**Who and why**
- Builders of linear wet benches need the arm of a transfer robot. It rides behind the tanks and carries cassettes of 200 mm wafers from bath to bath.
- The product is the robot's upper body: base, shoulder, elbow, wrist and two-jaw gripper. The bench supplies carriage, track and amplifiers.
- Each robot is built to order; 60 a year.

**Work to do**
- Payload: 4 kg, a full wet cassette, carried upright.
- Reach: cassette hanging plumb 1,100 mm ahead of the carriage's middle, with a 500 mm vertical lift there.
- Speed: shoulder and elbow 60°/s, wrist 90°/s.
- Jaws open or shut within 2 s.
- If power or air fails, arm and cassette stay where they are.

**Fits**
- Carriage: four M8 screws on 320 × 240 mm (240 along the track) and two 6 mm dowels, 240 mm apart on the middle line along the track.
- Cassette: flange 230 mm wide, with seats underneath for round 14 mm lips, 220 mm apart between their ends.
- Supply from below: 48 V for motors totalling 450 W, 24 V, 5 V, and dry air at 0.5 MPa.

**Limits**
- Base footprint: 450 × 340 mm.
- Parked: at most 1,050 mm high and 900 mm long.
- Mass: at most 65 kg.

**Surroundings and service**
- Acid fumes and drops; room air 15 to 35 °C. Nothing may drip from the works into a bath.
- Wear parts are changed with the robot on its carriage.
- Limit and encoder signals of the bench's six axes can be read from outside, with the cover on.

**Maker**
- A small machine builder that machines metal and fabricates plastic sheet. It makes its own jigs and simple forms; there is no money or time for moulding or casting tools.

# The design

## What the far tank asks of the joints

The links measure 558 mm from shoulder to elbow and 638 mm from elbow to wrist. The elbow opens to 153° between the pivot lines, which gives 1,163 mm from shoulder to wrist. The shoulder stands 77 mm ahead of the carriage's middle.

I estimate 11.5 kg for the upper arm, 5.6 kg for the forearm and 3.3 kg for the gripper. With the cassette, 7.3 kg hangs at the wrist. The worst static cases are:

- **Elbow, forearm level:** (7.3 × 0.638 + 5.6 × 0.30) × 9.81 = 62 Nm.
- **Shoulder, upper arm nearly level:** (12.9 × 0.55 + 11.5 × 0.28) × 9.81 = 101 Nm. This holds only if the elbow's torque goes past the shoulder drive to the base.
- **Wrist:** 7.3 × 0.201 × 9.81 = 14 Nm, with everything taken at the lips and the gripper turned level. A full cassette's weight lies lower still, but it is carried plumb, so it asks less.

## Keeping motors away from the baths

| Choice | Taken | Alternative at the brief's limits | Why it loses |
|---|---|---|---|
| Place of drives | All in the base, belts up the arm | Motors at the joints: about 160 Nm at full stretch, plus 5.2 kg at the elbow and 1.4 kg at the wrist | About 205 Nm at the shoulder, over the 178 Nm of the size 32 reducer; motors also hang in the fumes |
| Elbow reduction | 200:1 gearbox, 26:36 belt | More ratio in the belt, 12:36 | Five teeth mesh: 5 × 312 N × 57.3 mm = 89 Nm, less than the 111 Nm the brake can apply |
| Links | Two plates with screwed spacers | Closed tube | Endless belts round shafts held at both ends can't come off sideways |
| Jaws | Spring shuts, air opens | Air shuts | Grip vanishes with the air |

The link belts and the forearm belt run 1:1. Forearm and gripper therefore keep their angle to the floor while their own motors stand.

## Three drives in one base

**Shoulder.** A 250 W motor at 3,000 rpm gives 0.8 Nm. A 24:72 belt and a 100:1 strain wave gear make 239 Nm, or 175 Nm after losses and reserve, at 60°/s. Eight M8 screws hold the flexspline by friction: 8 × 23 kN × 0.12 × 20 mm = 440 Nm, against a 320 Nm peak. The output shaft is 42CrMo4, with its flange screwed and dowelled to the far arm plate. A 55 × 72 mm bearing beside the reducer locates it; the near bearing floats.

**Elbow.** A 150 W motor drives 277:1 in all and is rated 85 Nm. The drive belt's twelve meshing teeth bear 12 × 312 N × 57.3 mm = 215 Nm, and the link belt's 12 × 400 N × 41.4 mm = 199 Nm. An emergency stop while lowering is estimated at 140 Nm. Four 6 mm dowels on a 56 mm circle carry that alone at 44 MPa, where annealed stainless yields in shear at about 110 MPa. The link belt pulls about 3,400 N on the fixed 25 mm elbow shaft; this alone bends it to about 60 MPa, against a yield point of 190 MPa for annealed 303. The other belts' pull and the notch at its collar have still to be added.

**Wrist.** A 50 W motor drives 196:1 and is rated 20 Nm. Relay pulleys on the shoulder and elbow shafts pass the motion on.

The brakes hold 300, 111 and 20 Nm, more than each static case. Limit switches trip 10° before each end of travel, and stop pins stand 0.5° beyond it.

## Belts that can be reached

Drive belts are tightened by sliding the drives in slots. Link belts use idlers on bushes 7.5 mm off centre, turned with a spanner. Flanges that a belt must pass are screwed or loose.

The near upright is screwed to the side of a foot rail, so it slides off sideways. The near arm and forearm plates follow, with the arm propped and the carriage undisturbed.

## A gripper that fails shut

A 20 mm piston gives 157 N at 0.5 MPa. The spring needs 60 N shut and 108 N open. One slide is pushed; two racks and a pinion move the other by the same 12 mm. Lips stand 220 mm apart shut and 244 mm open, 7 mm clear of the flange on each side. The cassette rests on the lips, so its weight doesn't depend on friction.

A guard closes the works in. Foam wipers seal its slots, and the jaw feet cover them over the whole stroke.

## Materials against fumes, processes for sixty a year

| Pieces | Material | Process and what it asks |
|---|---|---|
| Base cover | PVC, mostly 5 mm | Sawn and routed, then welded; flat panels |
| Link covers, hood | PP, mostly 3 mm | Laser, hot-bent; a short flat between opposite bends |
| Frame and link plates, brackets, slides | 6061-T6 | Milled; inside corners suit a 6 mm cutter |
| Housings, hubs | Mostly 6061-T6 | Turned; related seats mostly cut in one chucking |
| Link, relay and wrist pulleys | 6061-T6 | Toothed bar, sawn and turned; no tooth cutting |
| Elbow and wrist shafts, racks | Stainless 303 | Turned and ground, or milled |
| Wrist cheeks, gripper plate | PP; PVDF over hot baths | Milled |
| Jaws | PTFE | Milled; steel sleeves take the screws' clamping |
| Guard | PETG, 1 mm; PVDF over hot baths | Vacuum-formed; sloping walls |

None of these needs a moulding or casting tool. The main bought parts are motors, gearboxes, strain wave set, belts, bearings, ball bushes, seals, valve, switches and connectors.

## One cable and one air tube through three joints

A 5 mm cable and a 4 mm tube enter the shoulder shaft's 16 mm bore. They roll in a loop of 40 mm radius along the far arm plate, wind on a 76 mm core at the elbow, and cross the wrist in outside loops. A board behind a dark window is to carry thirty lamps: two limits, two encoder tracks and an index for each of six axes.

## Building from the far side

1. Stand the far upright and foot rail on the bottom plate; add ties and reducer housing.
2. Fit the far arm plate with its shaft, then the reducer and shoulder motor.
3. Stack the far forearm plate, pulleys, slack belts, idlers and the other two drives.
4. Close with the near plates, tighten the shaft's lock nut, and add the near upright.
5. Tension the belts; fit the shoulder's switches and stops, the board and the leads.
6. Add link covers, gripper and base cover. Four screws later free the base cover.

## Check against the brief

- **Payload 4 kg:** met by the static torques above, 101, 62 and 14 Nm against ratings of 175, 85 and 20 Nm; motion under load to be tested, with the cassette's swing on the round lips. The gripper can hang plumb over the whole lift below.
- **Reach 1,100 mm:** met, 1,240 mm with the gripper plumb, 1,210 mm before a limit switch trips.
- **Lift 500 mm there:** met, about 870 mm by the joint ranges, 650 mm between the limit switches.
- **Speed:** missed when joints turn in the same sense at full speed; met for one joint at a time (60, 65 and 92°/s). The elbow motor follows shoulder plus elbow, and the wrist motor all three. Full speeds in the same sense can't be added: a shortfall that comes with the light links, and stays open until the buyer decides. Before release, either the buyer agrees that the controller slows such moves, or the elbow and wrist get less reduction with stronger motors and brakes, and the bench a larger supply: at the same torques 250 + 150 × 120/65 + 50 × 210/92 = 641 W, against 450 W. The ratios, motors and brakes for that have still to be worked out; the model has the drives given above.
- **Jaws within 2 s:** to be tested; the throttle sets it.
- **Hold on failure:** met by brakes and spring: 300, 111 and 20 Nm hold against 101, 62 and 14 Nm, and 60 N keeps the jaws shut with the cassette on their lips.
- **Carriage and cassette:** met, using the given faces: M8 on 320 × 240 mm, 6 mm dowels 240 mm apart, 14 mm lips 220 mm apart.
- **Supply:** met; 250 + 150 + 50 = 450 W. The motors' 48 V, the 24 V, the 5 V and the air enter through the floor.
- **Footprint:** met, 400 × 300 mm of 450 × 340 mm.
- **Parked size:** met, 919 mm high and 775 mm long, of 1,050 and 900 mm.
- **Mass 65 kg:** met on an estimate of 52 kg; to be weighed.
- **Fumes and drips:** to be tested. Aluminium and some plated steel depend on covers, seals and the base's air purge.
- **Room air 15 to 35 °C:** to be tested. The acetal idler's bearing seats are the weak point, with an estimated limit of 46 °C. How warm the motors make the closed base has still to be worked out.
- **Service on the carriage:** met, though the arm must be propped for a belt, and taken off for the shoulder's locating bearing. Link pulleys reamed with their mates are replaced in pairs.
- **Signals visible:** missed until the board's circuit is designed, with its line receivers and lamp drivers. The lamps' layout is settled, but the model has only the bare board.

Two more points are open. At the stops the hood's rear lip passes the arm's rear panel by only about 3 mm, to be checked on the first build with the stops' urethane squeezed; if it touches, the lip must be cut shorter. The PP wrist cheeks and gripper plate soften over hot baths, and so does the PETG guard below them; robots for those benches get all of these in PVDF. Their shapes stay the same, but the guard needs a slightly larger form, as PVDF shrinks more, and plasma treatment before its foam is stuck on, as adhesive hardly holds on plain PVDF; that bond is to be tested. The forearm's acetal idler may pass its 46 °C there too, so it is turned from 6061-T6 instead, with its bearing seats cut like the toothed idlers'. The gripper then weighs about 0.4 kg more, which raises the static torques to 103 Nm at the shoulder, 65 Nm at the elbow and 15 Nm at the wrist, still below the drives' ratings. The model shows the robot for cold baths.

design.py (build123d, millimetres) builds the pieces and their assembly, and ends with product, the parts list, where each made piece names the folder of its shop programs. Its other words: bodies: what moves as one, the first standing still; joins: how the copies of a body hold; joints: a tree, each at 0 in the pose drawn; stops: copies that meet at the end of a range; couples: gears, screws, belts and cables; springs: their two ends; cables: drawn only; order: each copy with the way it comes from, and how far; show: about six seconds of the product at work; stands: false if it is held, hung or bolted down; mounted: what a wall, door or bench holds; slings: cloth or cord fast to two bodies; part_of: the larger machine; yearly: how many are made in a year; spec: the ratings, loads, sizes and flows of such a product; drives: what moves each axis; tools: tool points with their payload; tolerances: datums, sizes and fits that matter, by piece. Part 1 of 5:

FILE: design.py
"""Upper body of a wet-bench cassette robot: shoulder, elbow, wrist and a two-jaw gripper, belt driven from the base."""

from contextlib import contextmanager
from functools import cache
from math import acos, asin, atan2, cos, degrees, dist, hypot, pi, radians, sin, sqrt, tan

from build123d import *


# ---------------------------------------------------------------- Axes
# The window side (-y) is "near", the other "far". Plates are drawn as seen from the near side.
NEAR, FAR = -1, 1
SHOULDER = (77, 400)  # x, z; under the cover
ELBOW = (-47, 556)  # from the shoulder: ahead, up the arm; it suits link belts 1380 and 1340 long
FORE_L = 638  # elbow to wrist
LEAN = 33  # upper arm behind upright
DROOP = 6  # forearm below level
TILT = 18  # gripper from plumb
SHOULDER_RANGE = (-2, 118)
ELBOW_RANGE = (-107, 8)
WRIST_RANGE = (-148, 2)
STROKE = 12  # of each jaw
BRAKING, STOP_GAP = 10, 0.5  # a limit switch trips so many degrees before the end of a range, and a bumper stands so many beyond it

# ---------------------------------------------------------------- Standards
PITCH = {3: 0.5, 4: 0.7, 5: 0.8, 6: 1, 8: 1.25, 10: 1.5, 12: 1.75}
CLEARANCE = {3: 3.4, 4: 4.5, 5: 5.5, 6: 6.6, 8: 9}
CAP_HEAD = {3: 5.5, 4: 7, 5: 8.5, 6: 10, 8: 13}
BUTTON_HEAD = {3: 5.7, 4: 7.6, 5: 9.5, 6: 10.5, 8: 14}
COUNTERBORE = {4: 8, 5: 10, 6: 11}
SOCKET = {3: 2.5, 4: 3, 5: 4, 6: 5, 8: 6}
NUT_M6, HEX_M5 = (10, 5.2), (8, 3.5)  # ISO 4032 and ISO 4017: across flats, height
WASHER_M8 = (16, 8.4, 1.6)  # ISO 7089: outside, bore, thickness
PAN_HEAD = {4: (8, 2.4, 1.2), 6: (12, 3.6, 1.6)}  # ISO 1580: diameter, height, slot
SUNK_HEAD = 2.24  # ISO 10642, in thread diameters
SLOTTED_HEAD = 2.1  # ISO 2009, in thread diameters
KEYS = {2: (2, 1.2), 3: (3, 1.8), 4: (4, 2.5), 5: (5, 3), 6: (6, 3.5), 8: (7, 4), 10: (8, 5)}  # DIN 6885, by width: height, depth in the shaft
BEARINGS = {"6801": (12, 21, 5), "6002": (15, 32, 9), "6805": (25, 37, 7), "6005": (25, 47, 12),
            "6806": (30, 42, 7), "6807": (35, 47, 7), "6907": (35, 55, 10), "6811": (55, 72, 9)}  # ISO 15: bore, outside, width
SLIP = 0.02  # comes off the shaft
PRESS = 0.02  # seats for dowels and keys are so much under size
RING_GRIP = 0.012  # and those for bearings, M7
ACETAL_GRIP = 0.12  # the same in acetal, which grows away from the ring as it warms
SHAFT_GRIP = 0.005  # k5, under a pressed inner ring
LEAD_IN = 0.5
EDGE_BREAK = 0.3  # on both edges of the forearm plates' outline; cut, but not drawn
LET_IN, PLAY = 1.5, 0.1  # ties, pillars, spacers and bars stand in seats so deep, and so much wider than they are
INSIDE_R = 3.5  # inside corners that a 6 mm cutter leaves
EASE = 3.5  # a flat between two hot bends

# ---------------------------------------------------------------- Base cover
BASE_L, BASE_W, WALL = 400, 300, 5
RIM, EAVE = 6, 403  # heights of the walls' foot and top
RIDGE = (102, 473.5)
GABLE = [(-BASE_L / 2, RIM), (-BASE_L / 2, EAVE), RIDGE, (BASE_L / 2, EAVE), (BASE_L / 2, RIM)]
SLOT_W, SLOT_R = 174, 6
SLOT_START = 146  # up the rear roof
SILL = 201  # where the slot ends in the front wall
WINDOW = (-72.5, 202.5)
WINDOW_W, WINDOW_H, WINDOW_R = 105, 93, 7
PANE_LAP, PANE_T = 8, 2
POST, POST_L = 20, 380
POST_Y = BASE_W / 2 - WALL - POST / 2 - 0.2
REAR_POSTS, FRONT_POSTS = ([(x * (BASE_L / 2 - WALL - POST / 2), y) for y in (-POST_Y, POST_Y)] for x in (-1, 1))
TONGUE, TONGUE_TOP, TONGUE_PLAY = 2.5, 390, 0.3  # the sides end in stopped grooves in the front wall
SHEET = 3  # link skins, hood and inner panel
PANEL_W, PANEL_TOP = 173, 353  # the inner panel
NOTCH_W, NOTCH_DEPTH = 155, 16  # the arm lies in it when level
TIE_NOTCH = 24  # the same in the bridge and the tie behind it
PANEL_BENDS = [128, (35, 3), 16]  # flat, (angle, inside radius), flat
PANEL_SCREWS = [(down, y) for down in (6, 115) for y in (-82, 82)]

# ---------------------------------------------------------------- Frame
FLOOR = 15  # top of the bottom plate
CARRIAGE_BOLTS = [(x, y) for x in (-160, 160) for y in (-120, 120)]  # M8, the carriage's face
CARRIAGE_DOWELS = [(0, -120), (0, 120)]  # 6 H7
UPRIGHT_Y, UPRIGHT_T = 90, 12  # inner face, thickness
UPRIGHT_OUT = UPRIGHT_Y + UPRIGHT_T
UPRIGHT_REAR, UPRIGHT_FRONT = -192, 177
UPRIGHT_TOPS = (392, 372)  # at the rear and the front
UPRIGHT_LOBE = 57  # radius round the shoulder
RAIL_L, RAIL_W, RAIL_H = 350, 20, 25  # the near upright is screwed to its side
RAIL_SCREWS, RAIL_DOWELS = ([(x, FLOOR + RAIL_H / 2) for x in row] for row in ((-145, -35, 35, 140), (-85, 85)))
UPRIGHT_MIDDLE = UPRIGHT_Y + UPRIGHT_T / 2
FOOT_Y = {NEAR: RAIL_W / 2 - UPRIGHT_Y, FAR: UPRIGHT_MIDDLE}  # under the rail and under the far upright
FOOT_SCREWS, FOOT_DOWELS = (-165, -55, 55, 160), (-110, 110)
FOOT_HEAD = 7  # depth of the counterbores underneath
DOWEL_SLOT = 8  # of each pair of the frame's dowels, the front one stands in a slot so long
TIES, TIE_D = [(-165, 60), (150, 60), (15, 290)], 25
FRONT_TIE_T, FRONT_TIE_H = 6, 148
FRONT_TIE_SCREWS = [(down, y) for down in (20, 135) for y in (-UPRIGHT_MIDDLE, UPRIGHT_MIDDLE)]
CABLE_WINDOW = (-45, 85, 170, 70)  # x, z, length, height
BASE_CLIP = (104, 250)

# Plugs and valve in the floor
HATCH = (-40, 0)
HATCH_L, HATCH_W = 130, 56
HATCH_LAP, HATCH_T = 14, 4  # of the connector plate
HATCH_SCREWS = [(x * (HATCH_L + HATCH_LAP) / 2, y * (HATCH_W + HATCH_LAP) / 2) for x in (-1, 1) for y in (-1, 1)]
SOCKETS = [(-40, 0), (4, 0)]  # signal, power
SOCKET_D, SOCKET_PITCH = 28, 28
AIR_INLET, INLET_THREAD, INLET_OUT = (46, 0), 14, 16  # its place, its M14 x 1 body, and the reach of its outlet
VALVE, VALVE_SCREWS = (100, 0), [(-12, 0), (12, 0)]

# The board behind the window
LAMP_PITCH, FIRST_LAMP = 15, (-31, 25)  # six columns, five rows
BOARD, BOARD_GAP = (-70, 200), 15  # its middle, and how far it stands off the upright
BOARD_W, BOARD_H, BOARD_T = 150, 130, 1.6
BOARD_SCREWS = [(x * (BOARD_W / 2 - 5), z * (BOARD_H / 2 - 5)) for x in (-1, 1) for z in (-1, 1)]
BOARD_PLUGS = {"bench": (-30, -65), "elbow encoder": (16, -65), "wrist encoder": (36, -65), "shoulder encoder": (56, -65),
               "valve": (75, -35), "arm": (75, 25), "front limit": (20, 65), "rear limit": (40, 65)}  # on its edges

# ---------------------------------------------------------------- Drives
# Belt profiles: pitch, pitch line over the tips, gap depth, gap at top and root, the belt's back
ATP10 = (10, 0.92, 2.35, 7.4, 5.2, 2)  # without the small ridge in each gap
AT5 = (5, 0.61, 1.1, 3.6, 2.6, 1.5)
HTD3 = (3, 0.38, 1.2, 2, 1.1, 1.2)
# Pulleys: profile, teeth
SHOULDER_PINION, WAVE_WHEEL = (HTD3, 24), (HTD3, 72)
ELBOW_PINION, ELBOW_WHEEL, LINK_WHEEL = (ATP10, 26), (ATP10, 36), (ATP10, 26)
WRIST_PINION, WRIST_WHEEL = (AT5, 27), (AT5, 44)
GEAR_RATIOS = {"Shoulder": 100, "Elbow": 200, "Wrist": 120}  # with the belts 300, 277 and 196 to 1
RIM_D, RIM_SEAT, RIM_T, RIM_GRIP = 75, 64, 1, 0.1  # the stock flanges of the wrist's pulleys
LINK_RIM, LINK_RIM_HUB, LINK_RIM_DEPTH, LINK_RIM_PCD = 88, 68, 3, 58  # the link pulleys' flanges, which are let in and screwed
# The belts' lanes: y of the near edge, width
WRIST_LANE = (-42.5, 16)  # wrist drive belt and forearm belt
RELAY_LANE = (-24.5, 16)  # wrist link belt
LINK_LANE = (-4.5, 32)  # elbow link belt
ELBOW_LANE = (28.5, 25)
SHOULDER_LANE = (129.5, 9)  # its motor's pulley runs 5 clear of the cover
# The driving pulleys: x, z
SHOULDER_DRIVE, ELBOW_DRIVE, WRIST_DRIVE = (77, 191), (-138, 356), (-57, 367)
# Motors: diameter, length, shaft, shaft's length, pilot, square flange, screws' pitch, screw, brake's length
SHOULDER_MOTOR = (76, 125, 10, 35, 50, 0, 44, 5, 38)
ELBOW_MOTOR = (60, 105, 9, 20, 40, 66, 54, 4, 34)
WRIST_MOTOR = (40, 72, 6, 14, 25, 42, 34, 3, 28)
ENCODER_D, ENCODER_L, GLAND_L = 38, 20, 8
# Gearboxes: square, motor face from the output axis, output shaft, its length, key, pilot, screws' pitch, screw
ELBOW_GEARBOX = (80, 63, 20, 48, 6, 60, 54, 6)
WRIST_GEARBOX = (42, 38, 12, 37, 4, 30, 31, 4)
DRIVE_PLATE_T, DRIVE_PLATE_Y = 8, 16
# Both drives stand on the far upright
ELBOW_BRACKET = [(-52, 22), (-52, -66), (62, -66), (62, 28), (50, 40), (-34, 40)]
BRACKET_ROOM, BRACKET_REBATE = 46, (56, 12)  # radius round the pulley; where it steps back for the wrist's gearbox, and how high
BRACKET_LEGS = [[(-60, -12), (-60, -70), (70, -70), (70, -46), (0, -46), (0, -12)], [(30, -25), (70, -25), (70, 45), (30, 45)]]  # under the belt, and between its spans
BRACKET_SCREWS, BRACKET_DOWELS = [(-42, -36), (-8, -56), (50, -56), (52, -16), (45, 30)], [(-40, -56), (28, -56)]
WRIST_PILLARS, LONG_PILLAR_D = [(-9, 33), (33, 18), (33, -55)], 20
WRIST_PLATE = [(-23, 46), (-23, -26), (22, -68), (45, -68), (45, 29), (0, 46)]
ADJUST = 4  # travel in the slots that tighten the drive belts
JACK, JACK_L, JACK_SCREWS = 16, 32, (-10, 10)  # the block whose screw pushes the elbow's drive back
JACK_REACH, JACK_RISE = 13, 8  # from the bracket's front leg, and over the pulley's axis
MOTOR_PLATE, MOTOR_PLATE_PITCH, MOTOR_HOLE = 108, 84, 98
# Idlers, drawn near mid-travel: half a turn takes the path of the elbow link belt from 1378.4 to 1382, the wrist link belt's from 1339.2 to 1343.2,
# and the forearm belt's from 1503.9 to 1509.5.
# In the upper arm they are toothed and run inside the belts, which are never bent backwards; the forearm's runs on the back, as AT5 allows from 60 up
WIDE_IDLER, NARROW_IDLER, IDLER_D = (ATP10, 18), (AT5, 34), 60
IDLER_BEARING, IDLER_PIN, IDLER_STUB = "6806", 12, 10
ECCENTRIC, BUSH_COLLAR, COLLAR_L = 7.5, 36, 12  # the collars are hexagons, for a spanner
THROW = -60  # the way from an eccentric's pin to its idler's axis, counted from the flat that faces the fitter
LOCK_R, LOCK_SLOT = 17, (10, 160)  # the wide eccentric's M8 screw, from the pin; start and sweep of its slot in the far side plate

# ---------------------------------------------------------------- Shoulder
# Places along y. The far bearing locates the shaft; the near one floats in its housing
HOUSING_Y, HOUSING_END, JOURNAL_Y = 66, 108, 68
HUB_Y, HUB_NECK_Y, HUB_KEY_Y = 38, 45, 56
FLANGE_Y, MAIN_Y, FLEX_Y, WAVE_Y = 47, 68.5, 80, 96
SPLINE_END, COVER_END = 122, 128.5
SHAFT_END, NUT_END, CABLE_Y = -125, -88, -51.5
SHAFT_D, SHAFT_BORE, CABLE_HOLE = 35, 16, 12
FLANGE_D, FLANGE_PCD, FLANGE_PILOT, FLANGE_DOWEL = 88, 76, 59, 8  # the shaft's flange takes the torque into the far side plate
HOUSING_NOSE, REDUCER_NOSE = 72, 88  # they carry the V-rings, VA-70 and VA-90, whose lips run on the side plates
V_RING_W, V_RING_SECTION = 9, 6  # of both: fitted width and section
REDUCER_FLANGE, REDUCER_FLANGE_Y, REDUCER_HEAD = 114, 78, 5
RETAINER_BORE, RETAINER_PCD = 67, 80
HUB_D, HUB_NECK, HUB_FLANGE, HUB_FLANGE_T, HUB_PCD = 50, 39, 76, 5, 64
# The faces of a size 32 strain wave set
SPLINE_D, SPLINE_PILOT, SPLINE_PCD = 110, 90, 100
FLEX_D, FLEX_BOSS, FLEX_PILOT, FLEX_PCD = 82, 52, 26, 40
WAVE_SEAT, FLEX_SCREW, FLEX_BOSS_T = 14, 8, 5
FLEX_DOWEL, FLEX_DOWEL_R, FLEX_SLOT = 5, 22, 6  # the pilot alone centres the flexspline; its dowel stands in a radial slot so long
COVER_D, COVER_RIM = 116, 3  # the cover's rim goes over the circular spline's ground outside
KEEPER_D, KEEPER_T, KEEPER_PCD = 40, 2.5, 31  # the retainer of the input shaft's locating bearing
INPUT_BORE, INPUT_FLOAT = 18, 1  # the shoulders of its two bearings; the other one has so much room to slide
# The pulleys that turn freely on the shaft
SEAT_L, PULLEY_BORE, PULLEY_PCD, SPIGOT = 12, 44, 56, 2.5
PULLEY_DOWEL, DOWEL_IN = 6, 6  # the dowels that carry the elbow's torque, and how far dowels reach into a pulley that slides onto them
DOUBLE_Y, DOUBLE_W, RELAY_PCD = -43, 36, 56  # two relay pulleys, dowelled and screwed together
RELAY_HEAD = (6, 4)  # the counterbores for those screws
LINK_Y, LINK_W = -5, 33
BIG_W, BIG_BORE, BIG_RECESS = 26, 41, 98  # the elbow's input pulley
# End stops
LEVER_SEAT, LEVER_HUB_R, LEVER_HUB_L = 32, 28, 36
LEVER_R, LEVER_W, LEVER_T, LEVER_ANGLE = 102, 24, 13, 82
LEVER_FOOT, LEVER_FOOT_T = 58, 16  # where the foot starts, and its thickness
STOP_R, SWITCH_R = 95, 64
BUMPERS = {"Shoulder": (30, 23, 10, 12), "Elbow": (20, 9, 8, 9), "Wrist": (16, 23, 6, 7.5)}  # diameter, height, thread, stud
SWITCH_L, SWITCH_W, SWITCH_H = 24, 10, 6
SWITCH_EYE = 8  # the middle of its sensing face, ahead of its screw

# ---------------------------------------------------------------- Upper arm: ahead of the shoulder, up the arm
ARM_FRONT, ARM_REAR = 63, -84
REAR_RAKE = 0.85  # the rear panel leans back from its foot by so many degrees, for the link belt to pass under its top
SKIN_REAR, SKIN_Y, SKIN_FROM = -68, 72, 52
SKIN_TOP = (8, 565)  # the top edge runs through here into the lobe
FRONT_FROM, FRONT_TO = -10, 309  # the front panel's ends
REAR_FROM, REAR_TO = 98, 506  # the rear panel's ends
REAR_FLANGE, REAR_BEND = 27, 5
REAR_NOTCH_W, REAR_NOTCH_TO = 60, 153
REAR_SCREWS = [(-63, u) for u in (200, 330, 460)]
SHROUD_R, SHROUD_END, SHROUD_LAP = 64, 109, 6
ARM_IDLER = (25, 241)  # the screw in the arm's side
SKIN_SCREWS = [(-52, 64), (20, 484)]  # the lower one is reached through the upright
BOSS_D, ACCESS_D = 16, 11
SHIELD_T, SHIELD_W, SHIELD_TOP = 1.5, 172, 50
SHIELD_NECK, SHIELD_WINGS = 155, 66  # its width above the wings, and where they start
SHIELD_L = 135  # its lower edge passes behind the front tie and under the elbow's drive belt
STRIP_H, SHIELD_SCREWS = 17, [(8.5, -50), (8.5, 50)]

# The side plates and what they carry
ARM_Y, ARM_T = 55, 10
ARM_OUT = ARM_Y + ARM_T
PLATE_REAR, PLATE_TOP, ARM_CORNER = -76, (3, 567), 505
ARM_SPACERS, ARM_SPACER_D = [(-66, 145), (24, 135), (20, 292), (-38, 430)], 16
ARM_WINDOWS = {NEAR: [(-20, 140, 56, 84), (-22, 245, 50, 100), (12, 355, 50, 64)],
               FAR: [(-20, 140, 56, 84), (-26, 226, 42, 62), (-12, 338, 16, 28)]}  # middle, across, along
ARM_JUNCTION, JUNCTION_SCREWS = (-32, 345), [(-17, 0), (17, 0)]
ARM_CLIPS = {NEAR: (11, 72), FAR: (13, 362)}
BIGHT_R, BIGHT_U = 40, 345  # the loop in which cable and air tube roll along the far plate: radius, and its middle as drawn
BAR_T, BAR_H = 10, 25  # the bar behind the shield
BAR_SCREWS = [(ARM_FRONT - BAR_T / 2, SHIELD_TOP - STRIP_H / 2 + u) for u in (-7, 7)]

# ---------------------------------------------------------------- Elbow
ELBOW_SHAFT, ELBOW_COLLAR, ELBOW_HOLE = 25, 28.5, 33
SEAL_RECESS, SEAL_DEPTH = 44, 3.5
CAP_D, CAP_T, SHIM = 36, 5, 2
PULLEY_HUB_D, PULLEY_HUB_BORE = 64, 39
SPOOL_CORE, SPOOL_R, SPOOL_T = 76, 59, 1.5  # cable and air tube wind on the hub's core, and its cheeks keep them off the belt
PULLEY_HUB_PILOT, SPOOL_GAP = 1, 0.3  # the hub is let so deep into the far plate, and its cheek stands so far off it
FORE_HUB_R = 38  # the forearm plate's end
NECK_ANGLE, NECK_L, NECK_END, HEEL = 25, 70, 95, 75  # the neck's upper edge points at the elbow
OPEN_STOP, FOLDED_STOP = 50, 121  # where the forearm's edges meet the bumpers, from the elbow
OPEN_SWITCH, FOLDED_SWITCH = 48, 84  # and the switches
OPEN_HEADING = 150  # of that switch

# ---------------------------------------------------------------- Forearm: along it from the elbow, up
FORE_Y, FORE_T, FORE_H = 45, 8, 52  # the plates' inner faces, thickness and half height
FORE_OUT = FORE_Y + FORE_T
RECESS = 1.5  # of the wrap, under the plates' edges
NOSE_R, NOSE_CORNER, NOSE_AHEAD = 57, 15, 5
WRAP_FROM, WRAP_TO, BELLY_FROM = 100, 455, 175
BAR, BAR_V, BAR_HOLES, BAR_HEAD = 10, 42.5, (-25, 25), 4.4  # the cross bars
FORE_BARS = [(FORE_L + 39, 28.5), (150, BAR_V), (187, -BAR_V), (323, BAR_V)]
HOOD_SCREWS = [(535, BAR_V), (469, -BAR_V), (323, -BAR_V)]
NOSE_SPACER = (583.5, 28)  # the screw ahead of the hood
NOSE_SPACER_D = 8
FORE_IDLER = (390, -9.5)
FORE_POCKET, POCKET_FLOOR = (240, 260, 60), 3  # middle, length, height
FORE_JUNCTION, FORE_CLIP = (465, 12), (100, 6)
LOOP_ROOT, LOOP_ANGLE, LOOP_Y = (497, -23), -18, 67  # the wrist loops' fittings
LOOP_THREAD = 10
HOOD_Y, HOOD_TOP, HOOD_LOW = 83, 57, -52.5
HOOD_TIP, HOOD_RAKE = 553, 30
LOBE_R, LOBE_BLEND = 78, 6
LOBE_END = 164  # the hood's lip stays off the rear panel when the open elbow meets its bumpers
BELLY_R, BELLY_ANGLE = 290, 53

# ---------------------------------------------------------------- Wrist
WRIST_FLANGE, WRIST_FLANGE_T = 62, 8
CHEEK_Y, CHEEK_T, CHEEK_R = 68, 12, 23
CHEEK_W, CHEEK_H = 86, 70
CHEEK_NECK, CHEEK_SHOULDER = 54, 25

# Its shaft and what sits on it
WRIST_SHAFT, WRIST_MIDDLE, WRIST_END = 15, 18, 76
WRIST_PILOT, WRIST_PCD, WRIST_SCREW_ANGLE = 40, 50, 20
SEAL_D, SEAL_T = 26, 5
WRIST_PULLEY_HUB, WRIST_PULLEY_L, WRIST_SET_SCREW = 32, 30, 24.5
FLAG_Y, FLAG_T = 22, 16  # the stop lever
FLAG_R, FLAG_W, FLAG_ANGLE = 42, 12, 31
FLAG_STOP_R, FLAG_SWITCH_R = 26, 37
CHEEK_HUB_D, CHEEK_HUB_T, CHEEK_SPIGOT = 40, 6, 24
CHEEK_PINS = [(-15, 0), (15, 0)]
CHEEK_SCREWS, CHEEK_HEAD = [(x, y * (CHEEK_Y + CHEEK_T / 2)) for x in (-28, 28) for y in (-1, 1)], 5

# ---------------------------------------------------------------- Gripper: from the middle of its plate's underside
PLATE_L, PLATE_W, PLATE_T = 122, 160, 15
PLATE_R, EDGE_R = 12, 2
RELIEF_L, RELIEF_W, RELIEF_DEPTH = 24, 120, 9  # in its rear edge, for the forearm while the bumper gives
LOOP_END = (52, 66)
BLOCK_L, BLOCK_W, BLOCK_H, BLOCK_R = 94, 125, 65, 4
WAY_IN_X, WAY_IN = 18, (30, 16, 18)  # notches for the air tube and the sensors' leads
RAM_Z, PINION_Z = -31, -37  # the screws in the block's sides and front
SENSOR_Z, SENSOR_SCREWS = -15, (-7.5, 7.5)
GUARD_T, GUARD_GAP = 1, 2
GUARD_TOP, GUARD_FOOT = (118, 152, 12), (100, 131, 7)  # length, width, corner
JAW_L, JAW_T, JAW_LEG, JAW_R = 118, 18, 8, 4
JAW_IN, JAW_OUT = 35, 126
JAW_TOP, JAW_END, JAW_TIP = -71, -110, -125.5  # its top, the leg's ends and its point
LIP_D, LIP_H, LIP_Z = 14, 8, -116
PLEATS, PLEAT_TOP, PLEAT_LOW, FILM = 5, -70, -78.5, 0.6  # 104 long when flat, for a gap of 84 between the open jaws' feet

# Inside the block
ROOM_L, ROOM_W, ROOM_R = 80, 112, 6.5
BLOCK_SCREWS = [(x * (BLOCK_L + ROOM_L) / 4, y) for x in (-1, 1) for y in (-40, 40)]
ROD_D, ROD_X, ROD_Z = 8, 11, -55
BALL_BUSH_D, BALL_BUSH_L, GLUE = 15, 24, 0.03  # LM8UU
ROD_SCREWS = [(x * ROD_X, (BLOCK_W + ROOM_W) / 4) for x in (-1, 1)]
SLIDE_L, SLIDE_H = 56, 19
SLIDE_IN, SLIDE_LEG, SLIDE_OUT = 19, 33, 43  # from the middle, with the jaws shut
SLIDE_REACH, SLIDE_GAP, SLIDE_R = 15, 1, 6.5  # each reaches past the middle along one rod, and is guided over 58
LUG_T, LUG_W = 5, 24
LEG_L, LEG_END, LEG_SCREWS = 24, -74.5, [(x, (SLIDE_LEG + SLIDE_OUT) / 2) for x in (-6, 6)]  # each slide's leg passes the guard's floor and stands in its foot
FOOT_L, FOOT_IN, FOOT_OUT, FOOT_TOP, FOOT_BOTTOM = 34, 30.5, 55, -67.5, -82
SLOT_PLAY, WIPER_W, WIPER_T = 1, 4, 2  # round each leg's way; the wipers are squeezed by a quarter
SHUTTER_T, SHUTTER_LAP = 2, 1  # the feet's flanges, which cover the wipers over the whole stroke
GASKET_OUT, GASKET_IN, GASKET_T = (121, 159, 12), (112, 144, 10), 3  # over the guard's rim, squeezed by a third
EYE_Z, EYE_T, EYE_D, EYE_END = -58, 10, 6, -69  # the cassette sensor: its screws, its thickness, its lens barrel and where that ends
EYE_HOLE, GROMMET_L = 8, 4
JAW_SCREWS, RACK_SCREWS = [(-9, 49), (9, 49)], (25.5, 35)
SLEEVE_D, SLEEVE_HEAD, SLEEVE_HEAD_T = 8, 16, 4  # the jaws' screws clamp these, and not the PTFE
MODULE, PINION_TEETH, BACKLASH, AXLE_D = 1, 20, 0.1, 10
RACK_T, RACK_BACK, RACK_END, RACK_TIP = 11, 7, 40, 18
RACK_GAPS = range(-2, 6)
RAM_BORE, RAM_W, RAM_TOP = 20, 26, 17  # the air cylinder
RAM_MOUTH, RAM_FLOOR = 20, 45  # its bore's ends, from the middle
PISTON_L, PISTON_ROD, PISTON_NOSE = 10, 10, 3
O_RING = (16, 2)  # ISO 3601
SPRING_D, SPRING_WIRE, SPRING_COILS, SPRING_FREE = 20, 2, 6, 47  # 60 N shut, 108 N open; 4 bar gives 126 N
SPRING_L = ROOM_W / 2 - SLIDE_IN - LUG_T

X, Y, Z = Vector(1, 0, 0), Vector(0, 1, 0), Vector(0, 0, 1)
STANDING, HANGING = (Align.CENTER, Align.CENTER, Align.MIN), (Align.CENTER, Align.CENTER, Align.MAX)


# ---------------------------------------------------------------- Features that many pieces share

def polar(r, angle, centre=(0, 0)):
    return centre[0] + r * cos(radians(angle)), centre[1] + r * sin(radians(angle))


def circle_of(count, pcd, centre=(0, 0), start=0):
    return [polar(pcd / 2, start + k * 360 / count, centre) for k in range(count)]


def square_of(pitch, centre=(0, 0)):
    return [(centre[0] + x * pitch / 2, centre[1] + y * pitch / 2) for x in (-1, 1) for y in (-1, 1)]


def moved(points, by):
    return [(x + by[0], y + by[1]) for x, y in points]


def spot(point, normal=Z):
    """Where a hole starts or a screw's head bears: it points out along normal."""
    return Location(Plane(point, z_dir=normal))


def spots(points, z, normal=Z):
    return [spot((x, y, z), normal) for x, y in points]


def drill(places, d, depth):
    with Locations(*places):
        Cylinder(d / 2, depth, align=HANGING, mode=Mode.SUBTRACT)


def sink(places, d, mouth):
    """A 90 degree countersink or lead-in at the mouth of a hole."""
    with Locations(*places):
        Cone(d / 2, mouth / 2, (mouth - d) / 2, align=HANGING, mode=Mode.SUBTRACT)


def seat(places, d, depth):
    drill(places, d, depth)
    sink(places, d, d + 2 * LEAD_IN)


def tap(places, d, depth):
    """A blind thread, with three pitches of tapping drill under it."""
    drill(places, d, depth)
    drill(places, d - PITCH[d], depth + 3 * PITCH[d])


def countersunk(places, d, depth, head=SUNK_HEAD):
    drill(places, CLEARANCE[d], depth)
    sink(places, CLEARANCE[d], head * d)


def counterbored(places, d, depth, head):
    drill(places, CLEARANCE[d], depth)
    drill(places, COUNTERBORE[d], head)


def let_in(points, d, z=0):
    """Seats for the ends of round rods, in a face that looks down."""
    drill(spots(points, z, -Z), d + PLAY, LET_IN)


def bar_seat(point, length, width):
    """The same for a square bar; the cutter's corners lie beyond its two faces across X."""
    with BuildSketch() as outline:
        with Locations(point):
            RectangleRounded(length + PLAY + 2 * INSIDE_R, width + PLAY, INSIDE_R)
    extrude(outline.sketch, amount=LET_IN, mode=Mode.SUBTRACT)


def dowel_seats(hole, slot, depth):
    """For two dowels in a row along X: the hole locates, and the slot keeps the direction and takes up the scatter of their distance."""
    seat([hole], 6 + SLIP, depth)
    extrude(slot * slot_outline(DOWEL_SLOT, 6 + SLIP), amount=-depth, mode=Mode.SUBTRACT)


def seat_for(bearing):
    return BEARINGS[bearing][1] - RING_GRIP


def keyway(bore, width, length, count=1):
    """A DIN 6885 keyway toward +X, or two that face each other, through a hub that stands on z = 0."""
    with PolarLocations(0, count):
        Box(keyway_top(bore, width), width, length, align=(Align.MIN, Align.CENTER, Align.MIN), mode=Mode.SUBTRACT)


def keyway_top(bore, width):
    return bore / 2 + KEYS[width][0] - KEYS[width][1] + 0.3


def key_plane(shaft, width, z):
    """The floor of a keyseat on the +X side of a shaft along Z."""
    return Plane((shaft / 2 - KEYS[width][1], 0, z), x_dir=Z, z_dir=X)


def keyseat(shaft, width, length, z, turn=0):
    extrude(Rot(0, 0, turn) * key_plane(shaft, width, z).location * slot_outline(length, width - PRESS), amount=shaft / 2, mode=Mode.SUBTRACT)


def slot_outline(length, width):
    with BuildSketch() as outline:
        SlotOverall(length, width)
    return outline.sketch


def turned(outside, bore=(), edge=LEAD_IN):
    """The half section of a turned piece that stands on z = 0, from rows (diameter, up to z). Outer corners are chamfered."""
    def steps(rows):
        return [point for (d, z), (_, below) in zip(rows, [(0, 0), *rows]) for point in ((d / 2, below), (d / 2, z))]

    corners = [Vector(p) for p in steps(outside) + steps(bore or [(0, outside[-1][1])])[::-1]]
    points = []
    for before, corner, after in zip(corners[-1:] + corners, corners, corners[1:] + corners[:1]):
        come, go = corner - before, after - corner
        if come.cross(go).Z > 0 and corner.X > 0 and min(come.length, go.length) > 2 * edge > 0:
            points += [corner - come.normalized() * edge, corner + go.normalized() * edge]
        else:
            points.append(corner)
    with BuildSketch(Plane.XZ) as section:
        Polygon(*points, align=None)
    return section.sketch


def tip_radius(wheel):
    (pitch, pitch_line, *_), teeth = wheel
    return teeth * pitch / (2 * pi) - pitch_line


def tooth_points(wheel):
    """The outline of a timing pulley."""
    (_, _, depth, top, root, _), teeth = wheel
    tip = tip_radius(wheel)
    gap = ((tip, -top / 2), (tip - depth, -root / 2), (tip - depth, root / 2), (tip, top / 2))
    return [polar(r, 360 * k / teeth + degrees(aside / r)) for k in range(teeth) for r, aside in gap]


def involute_points():
    """The outline of the jaws' pinion, a tooth on +X."""
    pitch_r = MODULE * PINION_TEETH / 2
    base_r, root_r, tip_r = pitch_r * cos(radians(20)), pitch_r - 1.25 * MODULE, pitch_r + MODULE

    def half_tooth(r):
        angle = acos(min(base_r / r, 1))
        return degrees((pi * MODULE / 2 - BACKLASH) / (2 * pitch_r) + tan(radians(20)) - radians(20) - tan(angle) + angle)

    flank = [root_r] + [base_r + (tip_r - base_r) * k / 4 for k in range(5)]
    tooth = [(r, -half_tooth(r)) for r in flank] + [(r, half_tooth(r)) for r in reversed(flank)]
    return [polar(r, 360 * k / PINION_TEETH + angle) for k in range(PINION_TEETH) for r, angle in tooth]


def walk(bends, thickness):
    """Follows a strip that starts along +X with its material above: a length is a flat, (angle, inside radius) a bend, up if positive.
    Gives each step with the place of the underside at its start, middle and end."""
    place = Location()
    for step in bends:
        if isinstance(step, tuple):
            angle, inside = step
            centre = inside + thickness if angle > 0 else -inside
            along = [place * Pos(0, 0, centre) * Rot(0, -angle * part, 0) * Pos(0, 0, -centre) for part in (0, 0.5, 1)]
        else:
            along = [place * Pos(step * part, 0, 0) for part in (0, 0.5, 1)]
        yield step, along
        place = along[-1]


def bent(bends, thickness):
    """The section of such a strip, on the XZ plane."""
    def point(place, up):
        position = (place * Pos(0, 0, up)).position
        return position.X, position.Z

    steps = list(walk(bends, thickness))
    with BuildSketch(Plane.XZ) as section:
        with BuildLine():
            for step, along in steps:
                for up in (0, thickness):
                    start, middle, end = (point(place, up) for place in along)
                    ThreePointArc(start, middle, end) if isinstance(step, tuple) else Line(start, end)
            for place in (steps[0][1][0], steps[-1][1][-1]):
                Line(point(place, 0), point(place, thickness))
        make_face()
    return section.sketch


def touch(point, centre, r, hand):
    """Where a line from point touches a circle."""
    toward = degrees(atan2(point[1] - centre[1], point[0] - centre[0]))
    return polar(r, toward + hand * degrees(acos(r / dist(point, centre))), centre)


def near(sketch, points):
    """The corners of a sketch that lie nearest to points."""
    return [sketch.vertices().sort_by_distance((*point, 0))[0] for point in points]


def end_stops(centre, ends, width, stop_r, switch_r, bumper):
    """For a lever that swings to ends (angle, way): its bumpers, and its switches (place, heading), which it covers from where they trip to the bumpers."""
    bumpers = [polar(stop_r, end + way * (STOP_GAP + degrees(asin((width + bumper) / 2 / stop_r))), centre) for end, way in ends]
    trips = [(end - way * BRAKING, way * 90) for end, way in ends]
    return bumpers, [(polar(width / 2 - SWITCH_EYE, trip + aside, polar(switch_r, trip, centre)), trip + aside) for trip, aside in trips]


def handed(part, side):
    """A near piece as it is, or its mirror image for the far side."""
    return part if side == NEAR else mirror(part, about=Plane.XY)


# ---------------------------------------------------------------- Base cover: PVC panels, mitred and welded
# A closed box could not pass the arm, so the front wall comes off, by the inner panel's screws

def mitres(k):
    """How much shorter the inside of panel k is at its start and its end. The front roof lies level on the front wall's top, and sheds its drops outside."""
    def half(corner):
        before, here, after = (Vector(p) for p in GABLE[corner - 1:corner + 2])
        return WALL * tan(radians(abs((here - before).get_angle(after - here)) / 2))

    level = WALL * (BASE_L / 2 - RIDGE[0]) / (RIDGE[1] - EAVE)
    return [(0, half(1)), (half(1), half(2)), (half(2), level), (0, 0)][k]


def panel_length(k):
    return dist(GABLE[k], GABLE[k + 1])


def panel_place(k):
    """Panel k runs from corner k of the gable to the next, its outside on z = 0."""
    (x0, z0), (x1, z1) = GABLE[k:k + 2]
    return Location(Plane((x0, 0, z0), x_dir=(x1 - x0, 0, z1 - z0), z_dir=(z1 - z0, 0, x0 - x1)))


def panel_section(k):
    with BuildSketch(Plane.XZ) as section:
        Polygon((0, 0), (panel_length(k), 0), (panel_length(k) - mitres(k)[1], WALL), (mitres(k)[0], WALL), align=None)
    return section.sketch


@cache
def make_rear_wall():
    with BuildPart() as wall:
        extrude(panel_section(0), amount=BASE_W / 2, both=True)
    return wall.part


@cache
def make_rear_roof():
    with BuildPart() as roof:
        extrude(panel_section(1), amount=BASE_W / 2, both=True)
        with BuildSketch():
            with Locations((SLOT_START, 0)):
                RectangleRounded(BASE_L, SLOT_W, SLOT_R, align=(Align.MIN, Align.CENTER))
        extrude(amount=WALL, mode=Mode.SUBTRACT)
    return roof.part


@cache
def make_front_roof():
    with BuildPart() as roof:
        extrude(panel_section(2), amount=(BASE_W - SLOT_W) / 4, both=True)
    return roof.part


@cache
def make_front_wall():
    with BuildPart() as wall:
        extrude(panel_section(3), amount=BASE_W / 2, both=True)
        with BuildSketch():
            with Locations((EAVE - SILL, 0)):
                RectangleRounded(EAVE, SLOT_W, SLOT_R, align=(Align.MAX, Align.CENTER))
        extrude(amount=WALL, mode=Mode.SUBTRACT)
        with BuildSketch(Plane.XY.offset(WALL)):
            with Locations(*[(EAVE - TONGUE_TOP - TONGUE, side * (BASE_W / 2 - WALL + TONGUE / 2)) for side in (NEAR, FAR)]):
                SlotOverall(EAVE, TONGUE + 2 * TONGUE_PLAY, align=(Align.MIN, Align.CENTER))
        extrude(amount=-TONGUE - TONGUE_PLAY, mode=Mode.SUBTRACT)
    return wall.part


def cover_side(side):
    """Its inside lies on z = 0."""
    corners = [(0, 0), (1, mitres(1)[0]), (2, mitres(2)[0]), (2, panel_length(2) - mitres(2)[1]), (3, 0), (3, panel_length(3))]
    inside = [(panel_place(k) * Pos(along, 0, WALL)).position for k, along in corners]
    with BuildPart() as panel:
        with BuildSketch():
            Polygon(*[(p.X, p.Z) for p in reversed(inside)], align=None)
            if side == NEAR:
                with Locations(WINDOW):
                    RectangleRounded(WINDOW_W, WINDOW_H, WINDOW_R, mode=Mode.SUBTRACT)
        extrude(amount=WALL)
        with BuildSketch():
            with Locations((BASE_L / 2 - WALL, RIM)):
                Rectangle(TONGUE, TONGUE_TOP - RIM, align=(Align.MIN, Align.MIN))
        extrude(amount=TONGUE)
    return handed(panel.part, side)


@cache
def make_window_side():
    return cover_side(NEAR)


@cache
def make_plain_side():
    return cover_side(FAR)


@cache
def make_window():
    with BuildPart() as pane:
        with BuildSketch():
            RectangleRounded(WINDOW_W + 2 * PANE_LAP, WINDOW_H + 2 * PANE_LAP, WINDOW_R)
        extrude(amount=PANE_T)
    return pane.part


@cache
def make_cover_post():
    with BuildPart() as post:
        Box(POST, POST, POST_L, align=STANDING)
        seat([spot((0, 0, 0), -Z)], 6.3, 14)
    return post.part


@cache
def make_cover_bridge():
    """Joins the front posts, and is clamped between the inner panel and the front tie."""
    with BuildPart() as bridge:
        with BuildSketch():
            Rectangle(FRONT_TIE_H, 2 * POST_Y - POST, align=(Align.MIN, Align.CENTER))
            RectangleRounded(2 * TIE_NOTCH, NOTCH_W, INSIDE_R, mode=Mode.SUBTRACT)
        extrude(amount=SHEET)
        drill(spots(PANEL_SCREWS, SHEET), CLEARANCE[5], SHEET)
    return bridge.part


@cache
def make_inner_panel():
    """Closes the front notch; its lip drips over the sill."""
    with BuildPart() as panel:
        extrude(bent(PANEL_BENDS, SHEET), amount=PANEL_W / 2, both=True)
        with BuildSketch():
            RectangleRounded(2 * NOTCH_DEPTH, NOTCH_W, INSIDE_R)
        extrude(amount=SHEET, mode=Mode.SUBTRACT)
        drill(spots(PANEL_SCREWS, SHEET), CLEARANCE[4], SHEET)
    return panel.part


# ---------------------------------------------------------------- Frame

FOOT_SPOTS = {side: [(x, FOOT_Y[side]) for x in FOOT_SCREWS] for side in (NEAR, FAR)}
DOWEL_SPOTS = {side: [(x, FOOT_Y[side]) for x in FOOT_DOWELS] for side in (NEAR, FAR)}
SPLINE_SCREWS = circle_of(16, SPLINE_PCD)
HOUSING_SCREWS, REDUCER_SCREWS = SPLINE_SCREWS[1::2], circle_of(8, SPLINE_PCD, start=180 / len(SPLINE_SCREWS))
LEVER_ENDS = [(LEAN - LEVER_ANGLE - end, way) for end, way in zip(SHOULDER_RANGE, (1, -1))]
SHOULDER_BUMPERS, SHOULDER_SWITCHES = end_stops(SHOULDER, LEVER_ENDS, LEVER_W, STOP_R, SWITCH_R, BUMPERS["Shoulder"][0])
PILLARS = moved(WRIST_PILLARS, WRIST_DRIVE)
BRACKET_FRONT = max(x for x, _ in ELBOW_BRACKET)
JACK_AT = (ELBOW_DRIVE[0] + BRACKET_FRONT + JACK_REACH, ELBOW_DRIVE[1] + JACK_RISE)


@cache
def make_bottom_plate():
    with BuildPart() as plate:
        Box(BASE_L, BASE_W, RIM, align=STANDING)
        with BuildSketch():
            RectangleRounded(BASE_L - 2 * WALL - 0.6, BASE_W - 2 * WALL - 0.6, 3)
        extrude(amount=FLOOR)
        with BuildSketch():
            with Locations(HATCH):
                RectangleRounded(HATCH_L, HATCH_W, 10)
        extrude(amount=FLOOR, mode=Mode.SUBTRACT)
        counterbored(spots(FOOT_SPOTS[NEAR] + FOOT_SPOTS[FAR], 0, -Z), 6, FLOOR, FOOT_HEAD)
        for side in (NEAR, FAR):
            dowel_seats(*spots(DOWEL_SPOTS[side], FLOOR), FLOOR)
        seat(spots(REAR_POSTS, FLOOR), 6 - PRESS, FLOOR)
        seat(spots(CARRIAGE_DOWELS, 0, -Z), 6, FLOOR)
        drill(spots(CARRIAGE_BOLTS, FLOOR), 8, FLOOR)
        tap(spots(moved(HATCH_SCREWS, HATCH), FLOOR), 4, 10)
        tap(spots(moved(VALVE_SCREWS, VALVE), FLOOR), 3, 9)
    return plate.part


def on_arm(point):
    """A point of the upper arm in the base's coordinates."""
    return polar(hypot(*point), degrees(atan2(point[1], point[0])) + LEAN, SHOULDER)

def upright(side):
    """Its inner face lies on z = 0."""
    rear, front = zip((UPRIGHT_REAR, UPRIGHT_FRONT), UPRIGHT_TOPS)
    with BuildPart() as plate:
        with BuildSketch():
            Polygon((UPRIGHT_REAR, FLOOR), (UPRIGHT_FRONT, FLOOR), front, touch(front, SHOULDER, UPRIGHT_LOBE, 1),
                    touch(rear, SHOULDER, UPRIGHT_LOBE, -1), rear, align=None)
            with Locations(SHOULDER):
                Circle(UPRIGHT_LOBE)
            with Locations(CABLE_WINDOW[:2]):
                RectangleRounded(*CABLE_WINDOW[2:], 15, mode=Mode.SUBTRACT)
            with Locations(SHOULDER_DRIVE):
                Circle(MOTOR_HOLE / 2, mode=Mode.SUBTRACT)
        extrude(amount=UPRIGHT_T)
        seat(spots([SHOULDER], UPRIGHT_T) + spots([SHOULDER], 0, -Z), SPLINE_PILOT, UPRIGHT_T)
        drill(spots(moved(HOUSING_SCREWS if side == NEAR else SPLINE_SCREWS, SHOULDER), UPRIGHT_T), 5, UPRIGHT_T)
        drill(spots(TIES, UPRIGHT_T), CLEARANCE[8], UPRIGHT_T)
        let_in(TIES, TIE_D)
        drill(spots([on_arm(SKIN_SCREWS[0])], UPRIGHT_T), ACCESS_D, UPRIGHT_T)
        tap([spot((UPRIGHT_FRONT, PANEL_TOP - down, UPRIGHT_T / 2), X) for down, y in FRONT_TIE_SCREWS if y > 0], 5, 13)
        if side == NEAR:
            drill(spots(moved(BOARD_SCREWS, BOARD) + [place for place, _ in SHOULDER_SWITCHES], UPRIGHT_T), 3, UPRIGHT_T)
            drill(spots(SHOULDER_BUMPERS, UPRIGHT_T), BUMPERS["Shoulder"][2], UPRIGHT_T)
            drill(spots([BASE_CLIP], UPRIGHT_T), 4, UPRIGHT_T)
            drill(spots(RAIL_SCREWS, UPRIGHT_T), CLEARANCE[6], UPRIGHT_T)
            dowel_seats(*spots(RAIL_DOWELS, 0, -Z), UPRIGHT_T)
        else:
            tap([spot((x, FLOOR, UPRIGHT_T / 2), -Y) for x in FOOT_SCREWS], 6, 15)
            seat([spot((x, FLOOR, UPRIGHT_T / 2), -Y) for x in FOOT_DOWELS], 6 - PRESS, 12)
            for points, width, depth in ((PILLARS, CLEARANCE[6], UPRIGHT_T), (PILLARS, LONG_PILLAR_D + PLAY, LET_IN),
                                         (moved(BRACKET_SCREWS, ELBOW_DRIVE), CLEARANCE[8], UPRIGHT_T), (moved(BRACKET_DOWELS, ELBOW_DRIVE), 8 + PLAY, UPRIGHT_T)):
                with BuildSketch() as slots:  # the drives slide in these as their belts are tightened
                    with Locations(*points):
                        SlotCenterToCenter(ADJUST, width)
                extrude(slots.sketch, amount=depth, mode=Mode.SUBTRACT)
            drill(spots(moved(REDUCER_SCREWS, SHOULDER), UPRIGHT_T), 4, UPRIGHT_T)
            drill(spots(square_of(MOTOR_PLATE_PITCH, SHOULDER_DRIVE), UPRIGHT_T), 6, UPRIGHT_T)
            drill(spots(moved([(0, z) for z in JACK_SCREWS], JACK_AT), UPRIGHT_T), CLEARANCE[5], UPRIGHT_T)
    return handed(plate.part, side)


@cache
def make_near_upright():
    return upright(NEAR)


@cache
def make_far_upright():
    return upright(FAR)


@cache
def make_foot_rail():
    """Stays on the bottom plate. The near upright slides off its dowels sideways, as it does off the ties, so the belts are changed with the robot on its carriage."""
    with BuildPart() as rail:
        Box(RAIL_L, RAIL_W, RAIL_H, align=STANDING)
        tap([spot((x, 0, 0), -Z) for x in FOOT_SCREWS], 6, 15)
        seat([spot((x, 0, 0), -Z) for x in FOOT_DOWELS], 6 - PRESS, 12)
        drill([spot((x, -RAIL_W / 2, z - FLOOR), -Y) for x, z in RAIL_SCREWS], 6, RAIL_W)
        seat([spot((x, -RAIL_W / 2, z - FLOOR), -Y) for x, z in RAIL_DOWELS], 6 - PRESS, RAIL_W)
    return rail.part


def tapped_round(d, span, thread, depth):
    """Lies between two plates that are span apart, and is let into both."""
    length = span + 2 * LET_IN
    with BuildPart() as rod:
        revolve(turned([(d, length)]))
        tap([spot((0, 0, 0), -Z), spot((0, 0, length))], thread, depth)
    return rod.part


@cache
def make_frame_tie():
    return tapped_round(TIE_D, 2 * UPRIGHT_Y, 8, 17)


@cache
def make_long_pillar():
    return tapped_round(LONG_PILLAR_D, UPRIGHT_Y + DRIVE_PLATE_Y, 6, 17)


@cache
def make_jack_block():
    with BuildPart() as block:
        Box(JACK, JACK, JACK_L)
        tap([spot((0, JACK / 2, z), Y) for z in JACK_SCREWS], 5, 10)
        drill([spot((JACK / 2, 0, 0), X)], 6, JACK)
    return block.part


@cache
def make_front_tie():
    with BuildPart() as tie:
        with BuildSketch():
            RectangleRounded(FRONT_TIE_H, 2 * UPRIGHT_OUT, 2, align=(Align.MIN, Align.CENTER))
            RectangleRounded(2 * TIE_NOTCH, NOTCH_W, INSIDE_R, mode=Mode.SUBTRACT)
        extrude(amount=FRONT_TIE_T)
        countersunk(spots(FRONT_TIE_SCREWS, FRONT_TIE_T), 5, FRONT_TIE_T)
        drill(spots(PANEL_SCREWS, FRONT_TIE_T), 4, FRONT_TIE_T)
    return tie.part


SOCKET_SCREWS = [point for centre in SOCKETS for point in square_of(SOCKET_PITCH, centre)]


@cache
def make_connector_plate():
    with BuildPart() as plate:
        with BuildSketch():
            RectangleRounded(HATCH_L + 2 * HATCH_LAP, HATCH_W + 2 * HATCH_LAP, 5)
        extrude(amount=HATCH_T)
        drill(spots(SOCKETS, HATCH_T), SOCKET_D + 0.5, HATCH_T)
        drill(spots(HATCH_SCREWS, HATCH_T), CLEARANCE[4], HATCH_T)
        drill(spots(SOCKET_SCREWS, HATCH_T), 3, HATCH_T)
        drill(spots([AIR_INLET], HATCH_T), INLET_THREAD + 0.5, HATCH_T)
    return plate.part


@cache
def make_indicator_board():
    with BuildPart() as board:
        Box(BOARD_W, BOARD_H, BOARD_T, align=STANDING)
        drill(spots(BOARD_SCREWS, BOARD_T), 3.2, BOARD_T)
    return board.part


@cache
def make_motor_plate():
    *_, pilot, _, pitch, screw, _ = SHOULDER_MOTOR
    with BuildPart() as plate:
        with BuildSketch():
            RectangleRounded(MOTOR_PLATE, MOTOR_PLATE, 8)
            with Locations(*square_of(MOTOR_PLATE_PITCH)):
                SlotCenterToCenter(ADJUST, CLEARANCE[6], rotation=90, mode=Mode.SUBTRACT)
        extrude(amount=DRIVE_PLATE_T)
        seat([spot((0, 0, 0), -Z)], pilot, DRIVE_PLATE_T)
        drill(spots(square_of(pitch), DRIVE_PLATE_T), CLEARANCE[screw], DRIVE_PLATE_T)
    return plate.part


def gearbox_seat(gearbox):
    """The gearbox is piloted on z = 0, and the pulley turns beyond the plate's other face."""
    *_, pilot, pitch, screw = gearbox
    seat([spot((0, 0, 0), -Z)], pilot, DRIVE_PLATE_T)
    countersunk(spots(square_of(pitch), DRIVE_PLATE_T), screw, DRIVE_PLATE_T)


def rounded_outline(corners, r=8):
    with BuildSketch() as outline:
        Polygon(*corners, align=None)
        fillet(outline.vertices(), r)
    return outline.sketch


BRACKET_H = UPRIGHT_Y - DRIVE_PLATE_Y


@cache
def make_elbow_drive_bracket():
    """Plate and legs are one piece. Its five M8 screws stand 90 apart along the belt: the foot would gap at 800 Nm, and the belt's 2500 N put 125 Nm on it."""
    outline = rounded_outline(ELBOW_BRACKET)
    with BuildPart() as bracket:
        extrude(outline, amount=DRIVE_PLATE_T, dir=Z)
        with BuildSketch() as legs:
            for corners in BRACKET_LEGS:
                Polygon(*corners, align=None)
            add(outline, mode=Mode.INTERSECT)
            Circle(BRACKET_ROOM, mode=Mode.SUBTRACT)
        extrude(legs.sketch, amount=BRACKET_H, dir=Z)
        with Locations((BRACKET_REBATE[0], 0, 0)):
            Box(BRACKET_FRONT, 4 * BRACKET_ROOM, BRACKET_REBATE[1], align=(Align.MIN, Align.CENTER, Align.MIN), mode=Mode.SUBTRACT)
        gearbox_seat(ELBOW_GEARBOX)
        tap(spots(BRACKET_SCREWS, BRACKET_H), 8, 19)
        seat(spots(BRACKET_DOWELS, BRACKET_H), 8 - PRESS, 12)
    return handed(bracket.part, FAR)


@cache
def make_wrist_drive_plate():
    with BuildPart() as plate:
        extrude(rounded_outline(WRIST_PLATE), amount=DRIVE_PLATE_T, dir=Z)
        gearbox_seat(WRIST_GEARBOX)
        countersunk(spots(WRIST_PILLARS, DRIVE_PLATE_T), 6, DRIVE_PLATE_T)
        let_in(WRIST_PILLARS, LONG_PILLAR_D)
    return plate.part


# ---------------------------------------------------------------- Shoulder

HOUSING_L = HOUSING_END - HOUSING_Y
JOURNAL_END, MAIN_END = JOURNAL_Y + BEARINGS["6907"][2], MAIN_Y + BEARINGS["6811"][2]
MAIN_JOURNAL = BEARINGS["6811"][0] + SHAFT_GRIP
REDUCER_L = UPRIGHT_MIDDLE - MAIN_Y
INPUT_Y = FLEX_Y - 2  # the input shaft's floating bearing starts here
INPUT_SEAT = BEARINGS["6801"][2] + INPUT_FLOAT
FLEX_SCREWS = circle_of(8, FLEX_PCD)
FLEX_DOWEL_ANGLE = 180 / len(FLEX_SCREWS)
FLEX_DOWEL_AT = polar(FLEX_DOWEL_R, FLEX_DOWEL_ANGLE)
KEEPER_SCREWS = circle_of(4, KEEPER_PCD)
FLANGE_HOLES = circle_of(10, FLANGE_PCD)
FLANGE_DOWELS = FLANGE_HOLES[::5]
FLANGE_SCREWS = [point for point in FLANGE_HOLES if point not in FLANGE_DOWELS]
RETAINER_SCREWS = circle_of(6, RETAINER_PCD)
HUB_SCREWS = circle_of(8, HUB_PCD)
PULLEY_HOLES = circle_of(12, PULLEY_PCD)
PULLEY_DOWELS = PULLEY_HOLES[::3]
PULLEY_SCREWS = [point for point in PULLEY_HOLES if point not in PULLEY_DOWELS]
LINK_RIM_SCREWS = circle_of(4, LINK_RIM_PCD, start=45)
RELAY_PINS, RELAY_SCREWS = circle_of(3, RELAY_PCD), circle_of(3, RELAY_PCD, start=60)
SHOULDER_KEYS = [(SHAFT_D, 10, 22, -HUB_KEY_Y), (LEVER_SEAT, 10, 32, SHAFT_END + LEVER_HUB_L / 2)]  # in pairs: shaft, width, length, y
INPUT_JOURNAL = BEARINGS["6801"][0] + SHAFT_GRIP
INPUT_KEYS = [(WAVE_SEAT, 5, 12, WAVE_Y + 11), (12, 4, 8, SHOULDER_LANE[0] + SHOULDER_LANE[1] / 2)]
TEETH_W = WRIST_LANE[1] + 1  # of the wrist's pulleys


@cache
def make_bearing_housing():
    """The 6907 slides in its plain bore, which also passes over the lock nut."""
    with BuildPart() as housing:
        revolve(turned([(HOUSING_NOSE, JOURNAL_END - HOUSING_Y), (SPLINE_PILOT - SLIP, UPRIGHT_OUT - HOUSING_Y), (SPLINE_D, HOUSING_L)],
                       [(BEARINGS["6907"][1] + SLIP, 18), (FLEX_D, HOUSING_L)]))
        drill(spots(HOUSING_SCREWS, HOUSING_L), CLEARANCE[5], HOUSING_END - UPRIGHT_OUT)
    return housing.part


@cache
def make_reducer_housing():
    """Seats the 6811, and shares the upright's bore with the circular spline."""
    outside = [(REDUCER_NOSE, REDUCER_FLANGE_Y - MAIN_Y), (REDUCER_FLANGE, UPRIGHT_Y - MAIN_Y), (SPLINE_PILOT - SLIP, REDUCER_L)]
    with BuildPart() as housing:
        revolve(turned(outside, [(seat_for("6811"), MAIN_END - MAIN_Y), (RETAINER_BORE, FLEX_Y - MAIN_Y), (FLEX_D + 2, REDUCER_L)]))
        counterbored(spots(REDUCER_SCREWS, REDUCER_FLANGE_Y - MAIN_Y, -Z), 4, UPRIGHT_Y - REDUCER_FLANGE_Y, REDUCER_HEAD)
        tap(spots(RETAINER_SCREWS, 0, -Z), 3, 6.5)
    return housing.part


@cache
def make_bearing_retainer():
    with BuildPart() as retainer:
        Cylinder(REDUCER_NOSE / 2, MAIN_Y - HOUSING_Y, align=STANDING)
        drill([spot((0, 0, 0), -Z)], RETAINER_BORE, MAIN_Y - HOUSING_Y)
        countersunk(spots(RETAINER_SCREWS, 0, -Z), 3, MAIN_Y - HOUSING_Y)
    return retainer.part


@cache
def make_clamp_disc():
    """Lies under the flexspline, and holds the 6811 on the shaft. Its faces are parallel, and the flexspline's dowel fits it."""
    with BuildPart() as disc:
        Cylinder(FLANGE_PILOT / 2, FLEX_Y - MAIN_END, align=STANDING)
        drill([spot((0, 0, 0), -Z)], FLEX_PILOT + 0.5, FLEX_Y - MAIN_END)
        drill(spots(FLEX_SCREWS, FLEX_Y - MAIN_END), CLEARANCE[FLEX_SCREW], FLEX_Y - MAIN_END)
        drill(spots([FLEX_DOWEL_AT], FLEX_Y - MAIN_END), FLEX_DOWEL + SLIP, FLEX_Y - MAIN_END)
    return disc.part


@cache
def make_shoulder_shaft():
    """Along Z as it lies along y. The flange's screws grip with 500 Nm, and two dowels back them up. The flexspline's grip with 440 Nm
    (eight of 23 kN, friction 0.12), against a peak of 320, and its hardened dowel bears 90 Nm more. The cables enter the near end and leave through the cross hole."""
    rows = [(LEVER_SEAT - SLIP, NUT_END), (SHAFT_D, -JOURNAL_END - 2), (SHAFT_D - 2.4, -JOURNAL_END + 1), (SHAFT_D - SLIP, HUB_Y), (HUB_NECK, FLANGE_Y),
            (FLANGE_D, ARM_Y), (FLANGE_PILOT - SLIP, MAIN_Y), (MAIN_JOURNAL, MAIN_END), (FLEX_PILOT - SLIP, FLEX_Y + 3)]
    with BuildPart() as shaft:
        revolve(turned([(d, y - SHAFT_END) for d, y in rows]))
        seat([spot((0, 0, 0), -Z)], SHAFT_BORE, CABLE_Y + CABLE_HOLE - SHAFT_END)
        end = spot((0, 0, FLEX_Y + 3 - SHAFT_END))
        seat([end], BEARINGS["6801"][1] + SLIP, INPUT_SEAT)
        drill([end], INPUT_BORE, INPUT_SEAT + 2)
        for d, width, length, y in SHOULDER_KEYS:
            for turn in (0, 180):
                keyseat(d, width, length, y - SHAFT_END, turn)
        drill([spot((0, -SHAFT_D / 2, CABLE_Y - SHAFT_END), -Y)], CABLE_HOLE, SHAFT_D / 2)
        drill(spots(FLANGE_SCREWS, ARM_Y - SHAFT_END), CLEARANCE[6], ARM_Y - FLANGE_Y)
        drill(spots(FLANGE_DOWELS, ARM_Y - SHAFT_END), FLANGE_DOWEL - PRESS, ARM_Y - FLANGE_Y)
        tap(spots(FLEX_SCREWS, MAIN_END - SHAFT_END), FLEX_SCREW, 15)
        drill(spots([FLEX_DOWEL_AT], MAIN_END - SHAFT_END), FLEX_DOWEL - PRESS, 10)
    return shaft.part


@cache
def make_input_shaft():
    rows = [(INPUT_JOURNAL, INPUT_Y + 5), (14.5, INPUT_Y + 7), (17, WAVE_Y), (WAVE_SEAT, SPLINE_END), (INPUT_JOURNAL, sum(SHOULDER_LANE) + 0.5)]
    with BuildPart() as shaft:
        revolve(turned([(d, y - INPUT_Y) for d, y in rows], edge=0.3))
        for d, width, length, y in INPUT_KEYS:
            keyseat(d, width, length, y - INPUT_Y)
    return shaft.part
